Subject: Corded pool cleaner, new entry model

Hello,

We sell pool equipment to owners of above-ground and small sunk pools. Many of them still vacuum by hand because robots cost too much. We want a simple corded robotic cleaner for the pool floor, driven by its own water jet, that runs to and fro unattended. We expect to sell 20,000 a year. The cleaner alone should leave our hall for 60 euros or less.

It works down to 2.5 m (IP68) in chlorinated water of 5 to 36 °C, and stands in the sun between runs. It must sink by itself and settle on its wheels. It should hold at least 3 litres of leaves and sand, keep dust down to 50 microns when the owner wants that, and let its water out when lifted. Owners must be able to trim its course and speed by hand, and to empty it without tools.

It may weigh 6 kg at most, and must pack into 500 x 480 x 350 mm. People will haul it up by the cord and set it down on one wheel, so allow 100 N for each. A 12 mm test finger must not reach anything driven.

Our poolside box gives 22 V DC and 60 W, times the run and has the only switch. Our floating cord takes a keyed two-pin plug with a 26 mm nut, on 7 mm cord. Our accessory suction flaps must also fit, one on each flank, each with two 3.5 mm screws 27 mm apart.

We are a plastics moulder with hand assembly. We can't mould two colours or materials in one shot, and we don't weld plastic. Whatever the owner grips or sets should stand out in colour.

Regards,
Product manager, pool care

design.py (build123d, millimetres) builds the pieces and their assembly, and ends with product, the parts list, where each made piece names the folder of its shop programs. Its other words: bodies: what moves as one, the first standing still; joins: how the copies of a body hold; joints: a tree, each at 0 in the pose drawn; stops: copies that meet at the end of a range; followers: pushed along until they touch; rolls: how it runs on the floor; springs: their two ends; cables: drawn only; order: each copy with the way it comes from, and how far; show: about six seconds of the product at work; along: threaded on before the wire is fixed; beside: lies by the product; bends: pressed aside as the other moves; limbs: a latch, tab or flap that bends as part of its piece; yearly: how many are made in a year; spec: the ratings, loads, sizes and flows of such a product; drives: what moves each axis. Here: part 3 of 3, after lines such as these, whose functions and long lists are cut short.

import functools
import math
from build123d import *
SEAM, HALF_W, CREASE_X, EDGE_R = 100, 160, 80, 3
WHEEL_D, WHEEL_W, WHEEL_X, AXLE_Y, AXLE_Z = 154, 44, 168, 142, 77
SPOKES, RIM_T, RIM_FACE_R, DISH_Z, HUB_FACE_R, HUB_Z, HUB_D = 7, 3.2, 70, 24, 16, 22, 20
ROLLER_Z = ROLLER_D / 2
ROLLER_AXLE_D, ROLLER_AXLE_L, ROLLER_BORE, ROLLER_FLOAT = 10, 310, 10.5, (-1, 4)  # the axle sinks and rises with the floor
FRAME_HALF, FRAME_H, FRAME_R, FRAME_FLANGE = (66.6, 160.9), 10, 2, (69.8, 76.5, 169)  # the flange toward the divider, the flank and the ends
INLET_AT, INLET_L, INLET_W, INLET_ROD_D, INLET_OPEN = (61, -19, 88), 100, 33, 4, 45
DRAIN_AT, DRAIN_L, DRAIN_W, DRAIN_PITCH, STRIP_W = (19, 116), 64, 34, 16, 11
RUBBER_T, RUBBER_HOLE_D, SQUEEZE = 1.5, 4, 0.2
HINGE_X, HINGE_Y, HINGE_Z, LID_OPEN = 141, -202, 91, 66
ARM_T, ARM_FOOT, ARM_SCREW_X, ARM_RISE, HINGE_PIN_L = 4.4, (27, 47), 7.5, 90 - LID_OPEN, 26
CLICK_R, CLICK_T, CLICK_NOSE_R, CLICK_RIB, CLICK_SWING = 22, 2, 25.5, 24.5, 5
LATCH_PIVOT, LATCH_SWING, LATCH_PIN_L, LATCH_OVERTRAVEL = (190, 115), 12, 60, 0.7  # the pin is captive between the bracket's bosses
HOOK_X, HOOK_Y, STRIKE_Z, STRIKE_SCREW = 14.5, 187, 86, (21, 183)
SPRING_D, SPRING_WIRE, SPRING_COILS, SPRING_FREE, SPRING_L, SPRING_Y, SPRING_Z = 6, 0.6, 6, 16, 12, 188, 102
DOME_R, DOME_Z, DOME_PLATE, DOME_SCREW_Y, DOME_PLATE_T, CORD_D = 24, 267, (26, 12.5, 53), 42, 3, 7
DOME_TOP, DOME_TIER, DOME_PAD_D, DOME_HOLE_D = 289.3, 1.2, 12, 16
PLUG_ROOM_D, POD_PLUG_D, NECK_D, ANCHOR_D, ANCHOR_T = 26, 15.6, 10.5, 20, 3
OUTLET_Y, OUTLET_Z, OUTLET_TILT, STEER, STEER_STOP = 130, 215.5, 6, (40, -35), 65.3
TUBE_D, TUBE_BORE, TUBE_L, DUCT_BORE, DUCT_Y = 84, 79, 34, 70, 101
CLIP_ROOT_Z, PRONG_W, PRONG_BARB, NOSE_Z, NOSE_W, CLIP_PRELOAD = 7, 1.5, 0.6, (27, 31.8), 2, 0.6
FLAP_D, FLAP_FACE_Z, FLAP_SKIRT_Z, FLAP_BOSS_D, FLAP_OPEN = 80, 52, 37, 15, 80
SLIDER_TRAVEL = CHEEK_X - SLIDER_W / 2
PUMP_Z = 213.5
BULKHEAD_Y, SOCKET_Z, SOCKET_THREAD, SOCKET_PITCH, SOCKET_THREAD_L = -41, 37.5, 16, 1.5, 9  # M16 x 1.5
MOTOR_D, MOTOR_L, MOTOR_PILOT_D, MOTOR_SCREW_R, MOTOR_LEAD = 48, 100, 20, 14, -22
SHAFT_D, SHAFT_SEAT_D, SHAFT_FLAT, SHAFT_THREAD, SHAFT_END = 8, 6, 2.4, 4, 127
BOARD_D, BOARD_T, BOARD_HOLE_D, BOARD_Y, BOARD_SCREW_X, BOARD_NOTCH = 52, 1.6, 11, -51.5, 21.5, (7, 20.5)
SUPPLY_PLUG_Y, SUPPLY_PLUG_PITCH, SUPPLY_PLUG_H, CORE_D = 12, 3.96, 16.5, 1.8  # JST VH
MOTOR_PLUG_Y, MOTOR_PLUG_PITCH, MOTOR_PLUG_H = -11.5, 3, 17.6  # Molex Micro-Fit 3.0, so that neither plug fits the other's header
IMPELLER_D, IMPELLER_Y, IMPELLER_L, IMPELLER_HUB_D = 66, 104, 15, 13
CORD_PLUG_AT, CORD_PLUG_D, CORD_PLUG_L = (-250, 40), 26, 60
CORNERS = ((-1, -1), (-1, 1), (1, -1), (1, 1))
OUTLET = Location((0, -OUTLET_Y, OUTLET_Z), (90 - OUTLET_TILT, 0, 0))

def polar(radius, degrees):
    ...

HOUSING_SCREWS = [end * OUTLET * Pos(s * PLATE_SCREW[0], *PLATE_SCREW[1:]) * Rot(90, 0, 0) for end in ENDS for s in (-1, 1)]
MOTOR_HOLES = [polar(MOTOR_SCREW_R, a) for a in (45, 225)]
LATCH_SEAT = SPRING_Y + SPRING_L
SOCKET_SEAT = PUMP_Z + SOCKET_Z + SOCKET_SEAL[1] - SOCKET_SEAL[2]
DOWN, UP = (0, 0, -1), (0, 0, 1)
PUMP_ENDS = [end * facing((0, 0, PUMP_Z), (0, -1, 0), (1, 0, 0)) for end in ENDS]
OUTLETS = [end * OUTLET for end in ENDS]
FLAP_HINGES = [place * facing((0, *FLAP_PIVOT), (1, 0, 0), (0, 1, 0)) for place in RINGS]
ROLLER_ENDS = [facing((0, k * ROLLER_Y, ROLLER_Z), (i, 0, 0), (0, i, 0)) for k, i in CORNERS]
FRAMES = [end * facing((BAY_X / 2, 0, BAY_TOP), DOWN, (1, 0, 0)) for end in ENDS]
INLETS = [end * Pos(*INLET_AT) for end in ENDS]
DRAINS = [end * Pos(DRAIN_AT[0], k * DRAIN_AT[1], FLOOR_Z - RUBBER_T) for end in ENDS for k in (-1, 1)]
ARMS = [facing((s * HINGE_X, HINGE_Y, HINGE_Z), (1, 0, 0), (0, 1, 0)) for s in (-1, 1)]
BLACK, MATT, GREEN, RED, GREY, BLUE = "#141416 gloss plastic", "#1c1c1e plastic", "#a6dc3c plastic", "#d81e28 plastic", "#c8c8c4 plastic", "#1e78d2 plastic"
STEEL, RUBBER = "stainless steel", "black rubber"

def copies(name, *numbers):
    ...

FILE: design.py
def made(material, finish, *names):
    return {name: {"folder": name.lower().replace(" ", "_"), "material": material, "finish": finish} for name in names}


def bought(what, finish, *names, **more):
    return {name: {"bought": what, "finish": finish, **more} for name in names}


def spot(place, *point):
    return [round(v, 3) for v in (place * Pos(*point)).position]


def way(place, *direction):
    return [round(v, 6) for v in (place * Pos(*direction)).position - place.position]


def put(names, source, travel):
    return {"put": [names] if isinstance(names, str) else names, "from": list(source), "travel": travel}


def group(name, first, *steps):
    return {"group": name, "steps": [{"put": [first]}, *steps]}


def roller_end(n, side):
    return [put(names, (side, 0, 0), 25) for names in (f"Roller cap-{n}", f"Roller hub-{n}")]


MOTOR = "brushed DC pump motor 22 V 60 W 2800 rpm, 48 x 100, double-ended polished 8 mm stainless shaft on two ball bearings, with suppression capacitors, a thermal cut-out and leads to a Micro-Fit 3.0 plug"
PIECES = {
    **made("ASA", BLACK, "Chassis", "Top shell", "Pump housing"),
    **made("ASA", GREEN, "Handle", "End plate", "Latch"),
    **made("ASA", MATT, "Cord dome", "Flap retainer", "Drain strip", "Screen frame"),
    **made("ASA", BLUE, "Outlet flap"),
    **made("acetal (POM)", BLUE, "Outlet ring"),
    **made("acetal (POM)", MATT, "Outlet clip", "Stub axle", "Latch bracket", "Latch strike", "Inlet flap", "Cord anchor"),
    **made("PBT-GF30", MATT, "Hinge arm"),
    **made("acetal (POM)", RED, "Speed slider", "Roller hub", "Retaining tab"),
    **made("PP", MATT, "Wheel", "Filter frame"),
    **made("PP", GREY, "Impeller guard"),
    **made("PVC", "#6cbe50 plastic", "Roller tube"),
    **made("ASA", "#14503c plastic", "Roller cap"),
    **made("PP-GF30", "#b4c8bc plastic", "Pod body", "Pod cap"),
    **made("PP-GF30", MATT, "Impeller"),
    **made("PET", "#e4e6e6 plastic", "Dial strip"),
    **made("rubber EPDM", RUBBER, "Dome gasket", "Drain flap"),
    **made("fabric", "white fabric", "Filter bag", "Drain screen"),  # polyester mesh; the screen's openings are 50 microns
    **made("felt", "white felt", "Fine insert"),
    **made("FR4", "green", "Reversing board"),
    **made("stainless steel 316", STEEL, "Flap pin", "Roller axle"),
    **made("foam", "white foam", "Float"),  # rigid polypropylene bead foam of 40 g/l, not a soft one
    **made("stainless steel 304", STEEL, "Latch spring"),
    **bought(MOTOR, "zinc steel", "Motor stator", material="steel", grams=480,
             threads=[{"male": False, "d": 4, "pitch": 0.7, "from": [-x, y, 0], "to": [-x, y, 7]} for x, y in MOTOR_HOLES]),
    **bought(MOTOR, STEEL, "Motor rotor", material="stainless steel 316", grams=400,
             threads=[{"male": True, "d": SHAFT_THREAD, "pitch": 0.7, "from": [0, 0, s * (IMPELLER_Y + IMPELLER_L)], "to": [0, 0, s * SHAFT_END]} for s in (-1, 1)]),
    **bought("twin-lip shaft seal 8 x 19 x 7 NBR with stainless spring", RUBBER, "Shaft seal", material="rubber NBR", grams=3),  # its ribbed rubber rim is 19.3 before it is pressed in
    **bought("ORING 56x2", RUBBER, "Cap O-ring", material="rubber NBR"),
    **bought("ORING 3.5x1.5", RUBBER, "Slider O-ring", material="rubber EPDM"),
    **bought("sealing washer for M16, 16 x 20 x 1.5", RUBBER, "Socket seal", material="rubber EPDM"),
    **bought("DIN137 M4", STEEL, "Motor washer", material="stainless steel 316"),  # drawn pressed flat
    **bought("keyed 2-pin IP68 panel socket M16 x 1.5, 24 V 5 A, potted, with leads and a JST VH plug", MATT, "Pod socket", material="PA6", grams=8,
             threads=[{"male": True, "d": SOCKET_THREAD, "pitch": SOCKET_PITCH, "from": [0, 0, 0], "to": [0, 0, -SOCKET_THREAD_L]}]),
    **bought("keyed 2-pin IP68 plug with strain relief, 24 V 5 A, moulded onto the cord", MATT, "Pod plug", material="PVC", grams=8),
    **bought("keyed 2-pin IP68 cord plug with nut, 24 V 5 A", "#1e78d2 plastic", "Cord plug", material="PA6", grams=25),
    **bought("elastic band of closed-cell EPDM sponge, 6 x 3, endless, 850 long when slack", "white rubber", "Elastic band", material="foam", grams=7),
    **bought("edge seal of closed-cell EPDM sponge, 5.5 x 7, for a 1.2 edge, endless", RUBBER, "Skirt seal", material="foam", grams=13),
    **bought("grooved pin ISO 8745 3 x 26", STEEL, "Hinge pin", material="stainless steel 316"),  # its ridges, 3.2 across, bite into the flank; drawn plain
    **bought("ISO2338 3x60", STEEL, "Latch pin", material="stainless steel 316"),
    **bought("ISO7089 M6", STEEL, "Backing washer", material="stainless steel 316"),
    **bought("ISO7089 M4", STEEL, "Impeller washer", material="stainless steel 316"),
    **bought("ISO10511 M4", STEEL, "Impeller nut", material="stainless steel 316"),
    **bought("ISO7045 M4x8", STEEL, "Motor screw", material="stainless steel 316"),
    **bought("TAPPING 2.9x9.5", STEEL, "Board screw", material="stainless steel 316"),
    **bought("TAPPING 2.9x13", STEEL, "Cap screw", material="stainless steel 316"),
    **bought("TAPPING 3.5x9.5", STEEL, "Retainer screw", material="stainless steel 316"),
    **bought("TAPPING 3.5x13", STEEL, "Pod screw", "Handle screw", "Hinge screw", "Bracket screw", "Strike screw", "Tab screw", "Axle screw", "Drain screw", material="stainless steel 316"),
    **bought("TAPPING 3.5x16", STEEL, "Housing screw", material="stainless steel 316"),
    **bought("TAPPING 3.5x13", "blackened steel", "Dome screw", material="stainless steel 316"),
}
PIECES["Pod body"]["threads"] = [{"male": False, "d": SOCKET_THREAD, "pitch": SOCKET_PITCH, "from": [0, 0, SOCKET_Z], "to": [0, 0, SOCKET_Z - 10]}]
PIECES["Outlet clip"]["flexible"] = True

LID = {"Top shell": 1, "Skirt seal": 1, "Pod plug": 1, "Cord anchor": 1, "Pump housing": 1, "Handle": 2, "Dome gasket": 1, "Cord dome": 1, "End plate": 2, "Dial strip": 2, "Outlet clip": 4, "Pod body": 1, "Motor stator": 1,
       "Reversing board": 1, "Socket seal": 1, "Pod socket": 1, "Float": 1, "Motor washer": 2, "Pod cap": 2, "Cap O-ring": 2, "Shaft seal": 2, "Impeller guard": 2, "Hinge arm": 2, "Latch bracket": 1, "Latch pin": 1, "Latch spring": 1,
       "Motor screw": 2, "Board screw": 2, "Cap screw": 8, "Pod screw": 4, "Handle screw": 4, "Housing screw": 4, "Dome screw": 2, "Hinge screw": 4, "Bracket screw": 2}
BODIES = {"chassis": ["Chassis-1"], "shell": [c for name, count in LID.items() for c in copies(name, count)], "latch": ["Latch-1"],
          "pump": ["Motor rotor-1", *copies("Backing washer", 2), *copies("Impeller", 2), *copies("Impeller washer", 2), *copies("Impeller nut", 2)]}
JOINTS = [
    {"name": "shell", "type": "hinge", "on": "chassis", "moves": "shell", "at": [0, HINGE_Y, HINGE_Z], "axis": [1, 0, 0], "range": [0, LID_OPEN], "after": {"latch": LATCH_SWING},
     "holds_by": ["Hinge arm-1", "Chassis-1"]},  # held at its ends only: shut by the latch, open by its weight past centre and both arms' clicks
    {"name": "latch", "type": "hinge", "on": "shell", "moves": "latch", "at": [0, *LATCH_PIVOT], "axis": [-1, 0, 0], "range": [0, LATCH_SWING]},
    {"name": "pump", "type": "hinge", "on": "shell", "moves": "pump", "at": [0, 0, PUMP_Z], "axis": [0, 1, 0]},
]
STOPS = [{"joint": "shell", "at": 0, "between": ["Top shell-1", "Chassis-1"]}, {"joint": "shell", "at": LID_OPEN, "between": ["Hinge arm-1", "Chassis-1"]},
         {"joint": "latch", "at": 0, "between": ["Latch-1", "Latch bracket-1"]}, {"joint": "latch", "at": LATCH_SWING, "between": ["Latch-1", "Latch bracket-1"]}]
JOINS = [["Latch pin-1", "Latch bracket-1", "press"], ["Skirt seal-1", "Top shell-1", "glue"], ["Cord anchor-1", "Pod plug-1", "snap"]]
LIMBS, FOLLOWERS, BENDS, ROLLING = [], [], [], []

OUTLET_STEPS, CAP_STEPS, IMPELLER_STEPS, BASE_STEPS, FILTER_STEPS = [], [], [], [], []

for n, end in ((1, "rear"), (2, "front")):
    ring, flap, slider, axle, roller, inlet = (f"{end} {part}" for part in ("outlet", "flap", "slider", "roller axle", "roller", "inlet"))
    outlet, hinge, turn, pair = OUTLETS[n - 1], FLAP_HINGES[n - 1], STEER[n - 1], (2 * n - 1, 2 * n)
    jet, pin, out = way(outlet, 0, 0, 1), way(hinge, 0, 0, 1), way(PUMP_ENDS[n - 1], 0, 0, 1)
    BODIES |= {ring: [f"Outlet ring-{n}"], flap: [f"Outlet flap-{n}", f"Flap pin-{n}"], slider: [f"Speed slider-{n}", f"Slider O-ring-{n}"], inlet: [f"Inlet flap-{n}"],
               axle: [f"Roller axle-{n}"], roller: [f"Roller tube-{n}", *copies("Roller cap", *pair)]}
    JOINTS += [
        {"name": ring, "type": "hinge", "on": "shell", "moves": ring, "at": spot(outlet, 0, 0, NOSE_Z[0]), "axis": jet, "range": [turn - STEER_STOP, turn + STEER_STOP], "holds_by": [f"Outlet clip-{pair[0]}", f"Outlet ring-{n}"]},
        {"name": flap, "type": "hinge", "on": ring, "moves": flap, "at": spot(hinge, 0, 0, 0), "axis": pin, "range": [0, FLAP_OPEN], "after": {slider: -SLIDER_TRAVEL}, "holds_by": "load"},
        {"name": slider, "type": "slide", "on": flap, "moves": slider, "at": spot(hinge, 0, 0, 0), "axis": pin, "range": [-SLIDER_TRAVEL, SLIDER_TRAVEL], "holds_by": [f"Slider O-ring-{n}", f"Flap pin-{n}"]},
        {"name": axle, "type": "slide", "on": "chassis", "moves": axle, "at": spot(ROLLER_ENDS[pair[0]], 0, 0, 0), "axis": list(UP), "range": list(ROLLER_FLOAT), "holds_by": "load", "lifted": True},
        {"name": roller, "type": "hinge", "on": axle, "moves": roller, "at": spot(ROLLER_ENDS[pair[0]], 0, 0, 0), "axis": [1, 0, 0]},
        {"name": inlet, "type": "hinge", "on": "chassis", "moves": inlet, "at": spot(INLETS[n - 1], 0, 0, 0), "axis": way(INLETS[n - 1], 1, 0, 0), "range": [0, INLET_OPEN], "holds_by": "load"},
    ]
    STOPS += [*[{"joint": ring, "at": turn + s * STEER_STOP, "between": [f"Outlet ring-{n}", f"End plate-{n}"]} for s in (-1, 1)],
              *[{"joint": slider, "at": s * SLIDER_TRAVEL, "between": [f"Speed slider-{n}", f"Outlet flap-{n}"]} for s in (-1, 1)],
              {"joint": flap, "at": 0, "between": [f"Outlet flap-{n}", f"Outlet ring-{n}"]}, {"joint": flap, "at": FLAP_OPEN, "between": [f"Speed slider-{n}", f"Outlet ring-{n}"]},
              *[{"joint": axle, "at": z, "between": [f"Roller axle-{n}", f"Roller hub-{pair[0]}"]} for z in ROLLER_FLOAT],
              *[{"joint": inlet, "at": a, "between": [f"Inlet flap-{n}", "Chassis-1"]} for a in (0, INLET_OPEN)]]
    LIMBS += [{"name": f"drain {k}", "of": f"Drain flap-{k}", "box": [[8, -DRAIN_W, -1], [DRAIN_L, DRAIN_W, RUBBER_T + 1]],
               "at": spot(DRAINS[k - 1], 8, 0, RUBBER_T / 2), "axis": way(DRAINS[k - 1], 0, 1, 0), "range": [0, 25]} for k in pair]
    root = polar(CLICK_R, -20)
    LIMBS.append({"name": f"click {n}", "of": f"Hinge arm-{n}", "box": [[0, -CLICK_NOSE_R - 1, -ARM_T], [CLICK_NOSE_R, root[1], ARM_T]],
                  "at": spot(ARMS[n - 1], *root, 0), "axis": [-1, 0, 0], "range": [0, CLICK_SWING]})
    FOLLOWERS.append({"joint": f"click {n}", "between": [f"click {n}", "Chassis-1"], "toward": -1})
    BENDS += [[clip, f"Outlet ring-{n}"] for clip in copies("Outlet clip", *pair)]
    ROLLING.append([roller, f"Roller tube-{n}"])
    JOINS += [[f"Flap pin-{n}", f"Outlet flap-{n}", "press"], [f"Dial strip-{n}", f"End plate-{n}", "glue"], [f"Shaft seal-{n}", f"Pod cap-{n}", "press"], [f"Hinge pin-{n}", "Chassis-1", "press"],
              [f"Elastic band-{n}", f"Filter bag-{n}", "sew"], [f"Elastic band-{n}", f"Filter frame-{n}", "snap"],  # the band is stretched over the bead by hand, and comes off for washing
              *[[f"Filter frame-{n}", tab, "snap"] for tab in copies("Retaining tab", 5 - 2 * n, 6 - 2 * n)]]
    for k in pair:
        JOINS += [[f"Outlet clip-{k}", f"End plate-{n}", "snap"], [f"Roller cap-{k}", f"Roller tube-{n}", "glue"], [f"Roller hub-{k}", "Chassis-1", "snap"]]
    CAP_STEPS += [group(f"{end} cap", f"Pod cap-{n}", put(f"Shaft seal-{n}", out, 15), put(f"Cap O-ring-{n}", [-v for v in out], 15)),
                  put(f"@{end} cap", out, 80), put(f"Impeller guard-{n}", out, 70), put(copies("Cap screw", 4 * n - 3, 4 * n), out, 50)]
    IMPELLER_STEPS += [put(f"Backing washer-{n}", out, 90), put(f"Impeller-{n}", out, 90), put(f"Impeller washer-{n}", out, 70), put(f"Impeller nut-{n}", out, 70),
                       group(f"{end} end plate", f"End plate-{n}", put(f"Dial strip-{n}", way(outlet, 0, 1, 0), 40), put(copies("Outlet clip", *pair), jet, 45)), put(f"@{end} end plate", out, 90)]
    OUTLET_STEPS += [group(f"{end} cover", f"Outlet ring-{n}",
                           group(slider, f"Speed slider-{n}", put(f"Slider O-ring-{n}", [-v for v in jet], 12)),
                           group(flap, f"Outlet flap-{n}", put(f"@{slider}", jet, 20)), put(f"@{flap}", jet, 30), put(f"Flap pin-{n}", pin, 60)),
                     put(f"@{end} cover", jet, 50)]
    BASE_STEPS += [put(f"Inlet flap-{n}", UP, 50), put(f"Flap retainer-{n}", UP, 50), put(copies("Retainer screw", *pair), UP, 50),
                   put(copies("Drain screen", *pair), UP, 100), put(copies("Screen frame", *pair), UP, 100), put(copies("Drain flap", *pair), DOWN, 25), put(copies("Drain strip", *pair), DOWN, 25), put(copies("Drain screw", 4 * n - 3, 4 * n), DOWN, 25),
                   group(roller, f"Roller tube-{n}", *roller_end(pair[0], -1), put(f"Roller axle-{n}", (1, 0, 0), ROLLER_AXLE_L), *roller_end(pair[1], 1)), put(f"@{roller}", DOWN, 80)]
    FILTER_STEPS += [group(f"{end} filter", f"Filter frame-{n}", put(f"Fine insert-{n}", DOWN, 10), group(f"{end} bag", f"Filter bag-{n}", put(f"Elastic band-{n}", UP, 10)), put(f"@{end} bag", DOWN, 20)),
                     put(f"@{end} filter", UP, 30)]

WHEEL_STEPS = []
for n, (i, k) in enumerate(CORNERS, 1):
    wheel = f"{'rear' if k < 0 else 'front'} {'left' if i < 0 else 'right'} wheel"
    BODIES[wheel] = [f"Wheel-{n}"]
    JOINTS.append({"name": wheel, "type": "hinge", "on": "chassis", "moves": wheel, "at": [i * (WHEEL_X + HUB_Z / 2), k * AXLE_Y, AXLE_Z], "axis": [1, 0, 0]})
    ROLLING.append([wheel, f"Wheel-{n}"])
    WHEEL_STEPS += [group(wheel, f"Wheel-{n}", put(f"Stub axle-{n}", (i, 0, 0), 55)), put(f"@{wheel}", (i, 0, 0), 30), put(f"Axle screw-{n}", (i, 0, 0), 55)]

ORDER = [
    group("pump", "Pod body-1", put("Socket seal-1", UP, 20), put("Pod socket-1", UP, 20),  # its plug goes through the bulkhead and its leads into their groove while the pod is empty
          put(["Motor stator-1", "Motor rotor-1"], (0, 1, 0), 200), put(copies("Motor washer", 2), (0, -1, 0), 100), put(copies("Motor screw", 2), (0, -1, 0), 100),
          put("Reversing board-1", (0, -1, 0), 90), put(copies("Board screw", 2), (0, -1, 0), 90), *CAP_STEPS),
    group("cord", "Cord dome-1", put("Pod plug-1", UP, 45), {"put": ["Cord anchor-1"], "path": [[0, -ANCHOR_D / 2 - 1, 0], [0, 0, -20]]}),
    group("shell", "Top shell-1", put("Skirt seal-1", DOWN, 40)),
    group("latch set", "Latch bracket-1", put("Latch spring-1", (0, 1, 0), 20), put("Latch-1", (0, 1, 0), 30), put("Latch pin-1", (1, 0, 0), 75)),
    group("top", "Pump housing-1", put(copies("Handle", 2), UP, 40), put(copies("Handle screw", 4), DOWN, 110),
          put("@pump", DOWN, 130), put(copies("Pod screw", 4), DOWN, 110), put("Float-1", DOWN, 110), *IMPELLER_STEPS, put("@shell", DOWN, 40), *[put(f"Housing screw-{n}", way(place, *UP), 70) for n, place in enumerate(HOUSING_SCREWS, 1)],
          put("Dome gasket-1", UP, 20), put("@cord", UP, 25), put(copies("Dome screw", 2), UP, 30), *OUTLET_STEPS,
          put(copies("Hinge arm", 2), DOWN, 60), put(copies("Hinge screw", 4), DOWN, 60), put("@latch set", DOWN, 30), put(copies("Bracket screw", 2), DOWN, 40)),
    {"put": ["Chassis-1"]}, *BASE_STEPS, put(copies("Retaining tab", 4), UP, 60), put(copies("Tab screw", 4), UP, 80), put("Latch strike-1", UP, 25), put(copies("Strike screw", 2), UP, 30), *FILTER_STEPS,
    {"put": ["@top"], "turn": {"at": [0, HOOK_Y + 6, SEAM], "axis": [-1, 0, 0], "angle": 1.8}, "path": [[0, -2.6, 0], [0, 0, 70]]},  # the hook goes under the strike, then the hinge end comes down
    put("Hinge pin-1", (-1, 0, 0), 30), put("Hinge pin-2", (1, 0, 0), 30), *WHEEL_STEPS, put("Cord plug-1", UP, 30),
]

# Supply: 22 V DC, 2.7 A from the poolside box, whose switch and timer cut it; cord plug -> cord, 2 x 0.75 mm2 -> pod plug -> pod socket -> two leads -> J1 of the reversing board.
# On the board: 4 A fuse, polarity transistor, surge diode, 3.3 V at 10 mA for the timer, and a bridge -> J2 -> two leads -> thermal cut-out and motor, which takes 2.3 A at work.
# The bridge holds a start or a jam to 2.6 A, under the box's 2.7; the timer reads that current, reverses a jammed pump and stops it after three tries. There is no brake or stop button.
SUPPLY_PLUG_TOP, MOTOR_PLUG_TOP = BOARD_Y - BOARD_T - SUPPLY_PLUG_H, BOARD_Y - BOARD_T - MOTOR_PLUG_H
CABLES = [{"d": CORD_D, "finish": "light grey plastic", "through": [
    ["shell", [0, 0, DOME_TOP - 10], [0, 0, 1]], ["shell", [0, 0, DOME_TOP - 4], [0, 0, 1]], ["shell", [-11, 19, 307], [-0.5, 0.87, 0]], ["shell", [-62, 108, 272], [-0.45, 0.75, -0.5]],
    ["chassis", [CORD_PLUG_AT[0], CORD_PLUG_AT[1] + 120, CORD_PLUG_D / 2], [0, -1, 0]], ["chassis", [*CORD_PLUG_AT, CORD_PLUG_D / 2], [0, -1, 0]]]}]
for s, colour in ((-1, "red"), (1, "black")):
    x, motor_x, over, under = s * SUPPLY_PLUG_PITCH / 2, s * MOTOR_PLUG_PITCH / 2, PUMP_Z + MOTOR_D / 2 + 1.2, PUMP_Z + MOTOR_LEAD
    CABLES += [
        {"d": CORE_D, "finish": f"{colour} plastic", "through": [
            ["shell", [x, 0, SOCKET_SEAT - SOCKET_THREAD_L], [0, 0, -1]], ["shell", [x, -6, over], [0, -1, 0]], ["shell", [x, BULKHEAD_Y, over], [0, -1, 0]],
            ["shell", [x, SUPPLY_PLUG_TOP, PUMP_Z + SUPPLY_PLUG_Y + 12], [0, -1, 0]], ["shell", [x, SUPPLY_PLUG_TOP - 6, PUMP_Z + SUPPLY_PLUG_Y + 6], [0, 0, -1]],
            ["shell", [x, SUPPLY_PLUG_TOP, PUMP_Z + SUPPLY_PLUG_Y], [0, 1, 0]], ["shell", [x, BOARD_Y - BOARD_T, PUMP_Z + SUPPLY_PLUG_Y], [0, 1, 0]]]},
        {"d": CORE_D, "finish": f"{colour} plastic", "through": [
            ["shell", [motor_x, BULKHEAD_Y, under], [0, -1, 0]], ["shell", [motor_x, MOTOR_PLUG_TOP, under], [0, -1, 0]], ["shell", [motor_x, MOTOR_PLUG_TOP - 6, under + 6], [0, 0, 1]],
            ["shell", [motor_x, MOTOR_PLUG_TOP, PUMP_Z + MOTOR_PLUG_Y], [0, 1, 0]], ["shell", [motor_x, BOARD_Y - BOARD_T, PUMP_Z + MOTOR_PLUG_Y], [0, 1, 0]]]},
    ]

product = {
    "name": "Robotic pool cleaner, jet-driven, corded",
    "yearly": 20000,
    "pieces": PIECES,
    "bodies": BODIES,
    "joins": JOINS,
    "joints": JOINTS,
    "stops": STOPS,
    "limbs": LIMBS,
    "followers": FOLLOWERS,
    "bends": BENDS,
    "springs": [{"copy": "Latch spring-1", "from": ["shell", [0, SPRING_Y, SPRING_Z]], "to": ["latch", [0, LATCH_SEAT, SPRING_Z]]}],
    "rolls": {"along": [0, 1, 0], "wheels": ROLLING},
    "drives": [{"joint": "pump", "by": ["Motor stator-1", "Motor rotor-1"], "rated": 0.14, "peak": 0.14, "speed": 16800}],  # the motor alone is rated 0.15 and peaks at 0.19; the board's 2.6 A leaves 0.14
    "cables": CABLES,
    "order": ORDER,
    "beside": ["Cord plug-1"],
    "show": [
        {"move": {"rear outlet": STEER[0], "rear slider": -SLIDER_TRAVEL, "front slider": -SLIDER_TRAVEL}, "seconds": 0.8},
        {"move": {"pump": 360, "rear flap": FLAP_OPEN, "rear inlet": INLET_OPEN, "front inlet": INLET_OPEN}, "seconds": 0.4, "steady": True},
        {"move": {"pump": 1440, "roll": 250}, "seconds": 1.2, "steady": True},
        {"move": {"pump": 1080, "rear flap": 0, "front flap": FLAP_OPEN}, "seconds": 0.4, "steady": True},
        {"move": {"pump": 0, "roll": 0}, "seconds": 1.2, "steady": True},
        {"move": {"front flap": 0, "rear inlet": 0, "front inlet": 0, **{f"drain {k}": 25 for k in range(1, 5)}, "latch": LATCH_SWING}, "seconds": 0.5},
        {"move": {"shell": LID_OPEN}, "seconds": 1.5},
    ],
    "spec": {"grams": 4700, "volts": 22, "watts": 60, "ip": 68, "depth_m": 2.5, "use": "outdoor, wet", "celsius": [5, 36], "rpm": 2800,
             "loads": [{"on": "Pod plug-1", "newtons": 100, "way": list(UP)},  # it is drawn up by its cord, and set down full on one wheel
                       {"on": "Wheel-1", "newtons": 100, "way": list(UP), "at": [-WHEEL_X - WHEEL_W / 2, -AXLE_Y, 0]}],
             "flows": [  # from the suction slot to the filter cloth, and from the cloth to the jet
                 {"of": "water", "bar": 0.05, "in": [INLET_AT[0], 0, ROLLER_Z], "out": spot(FRAMES[0], 0, 45, FRAME_H + 10), "open": {"rear inlet": INLET_OPEN}},
                 {"of": "water", "bar": 0.05, "in": spot(FRAMES[0], 0, 45, -10), "out": spot(OUTLET, 0, 0, TUBE_L)}]},
}
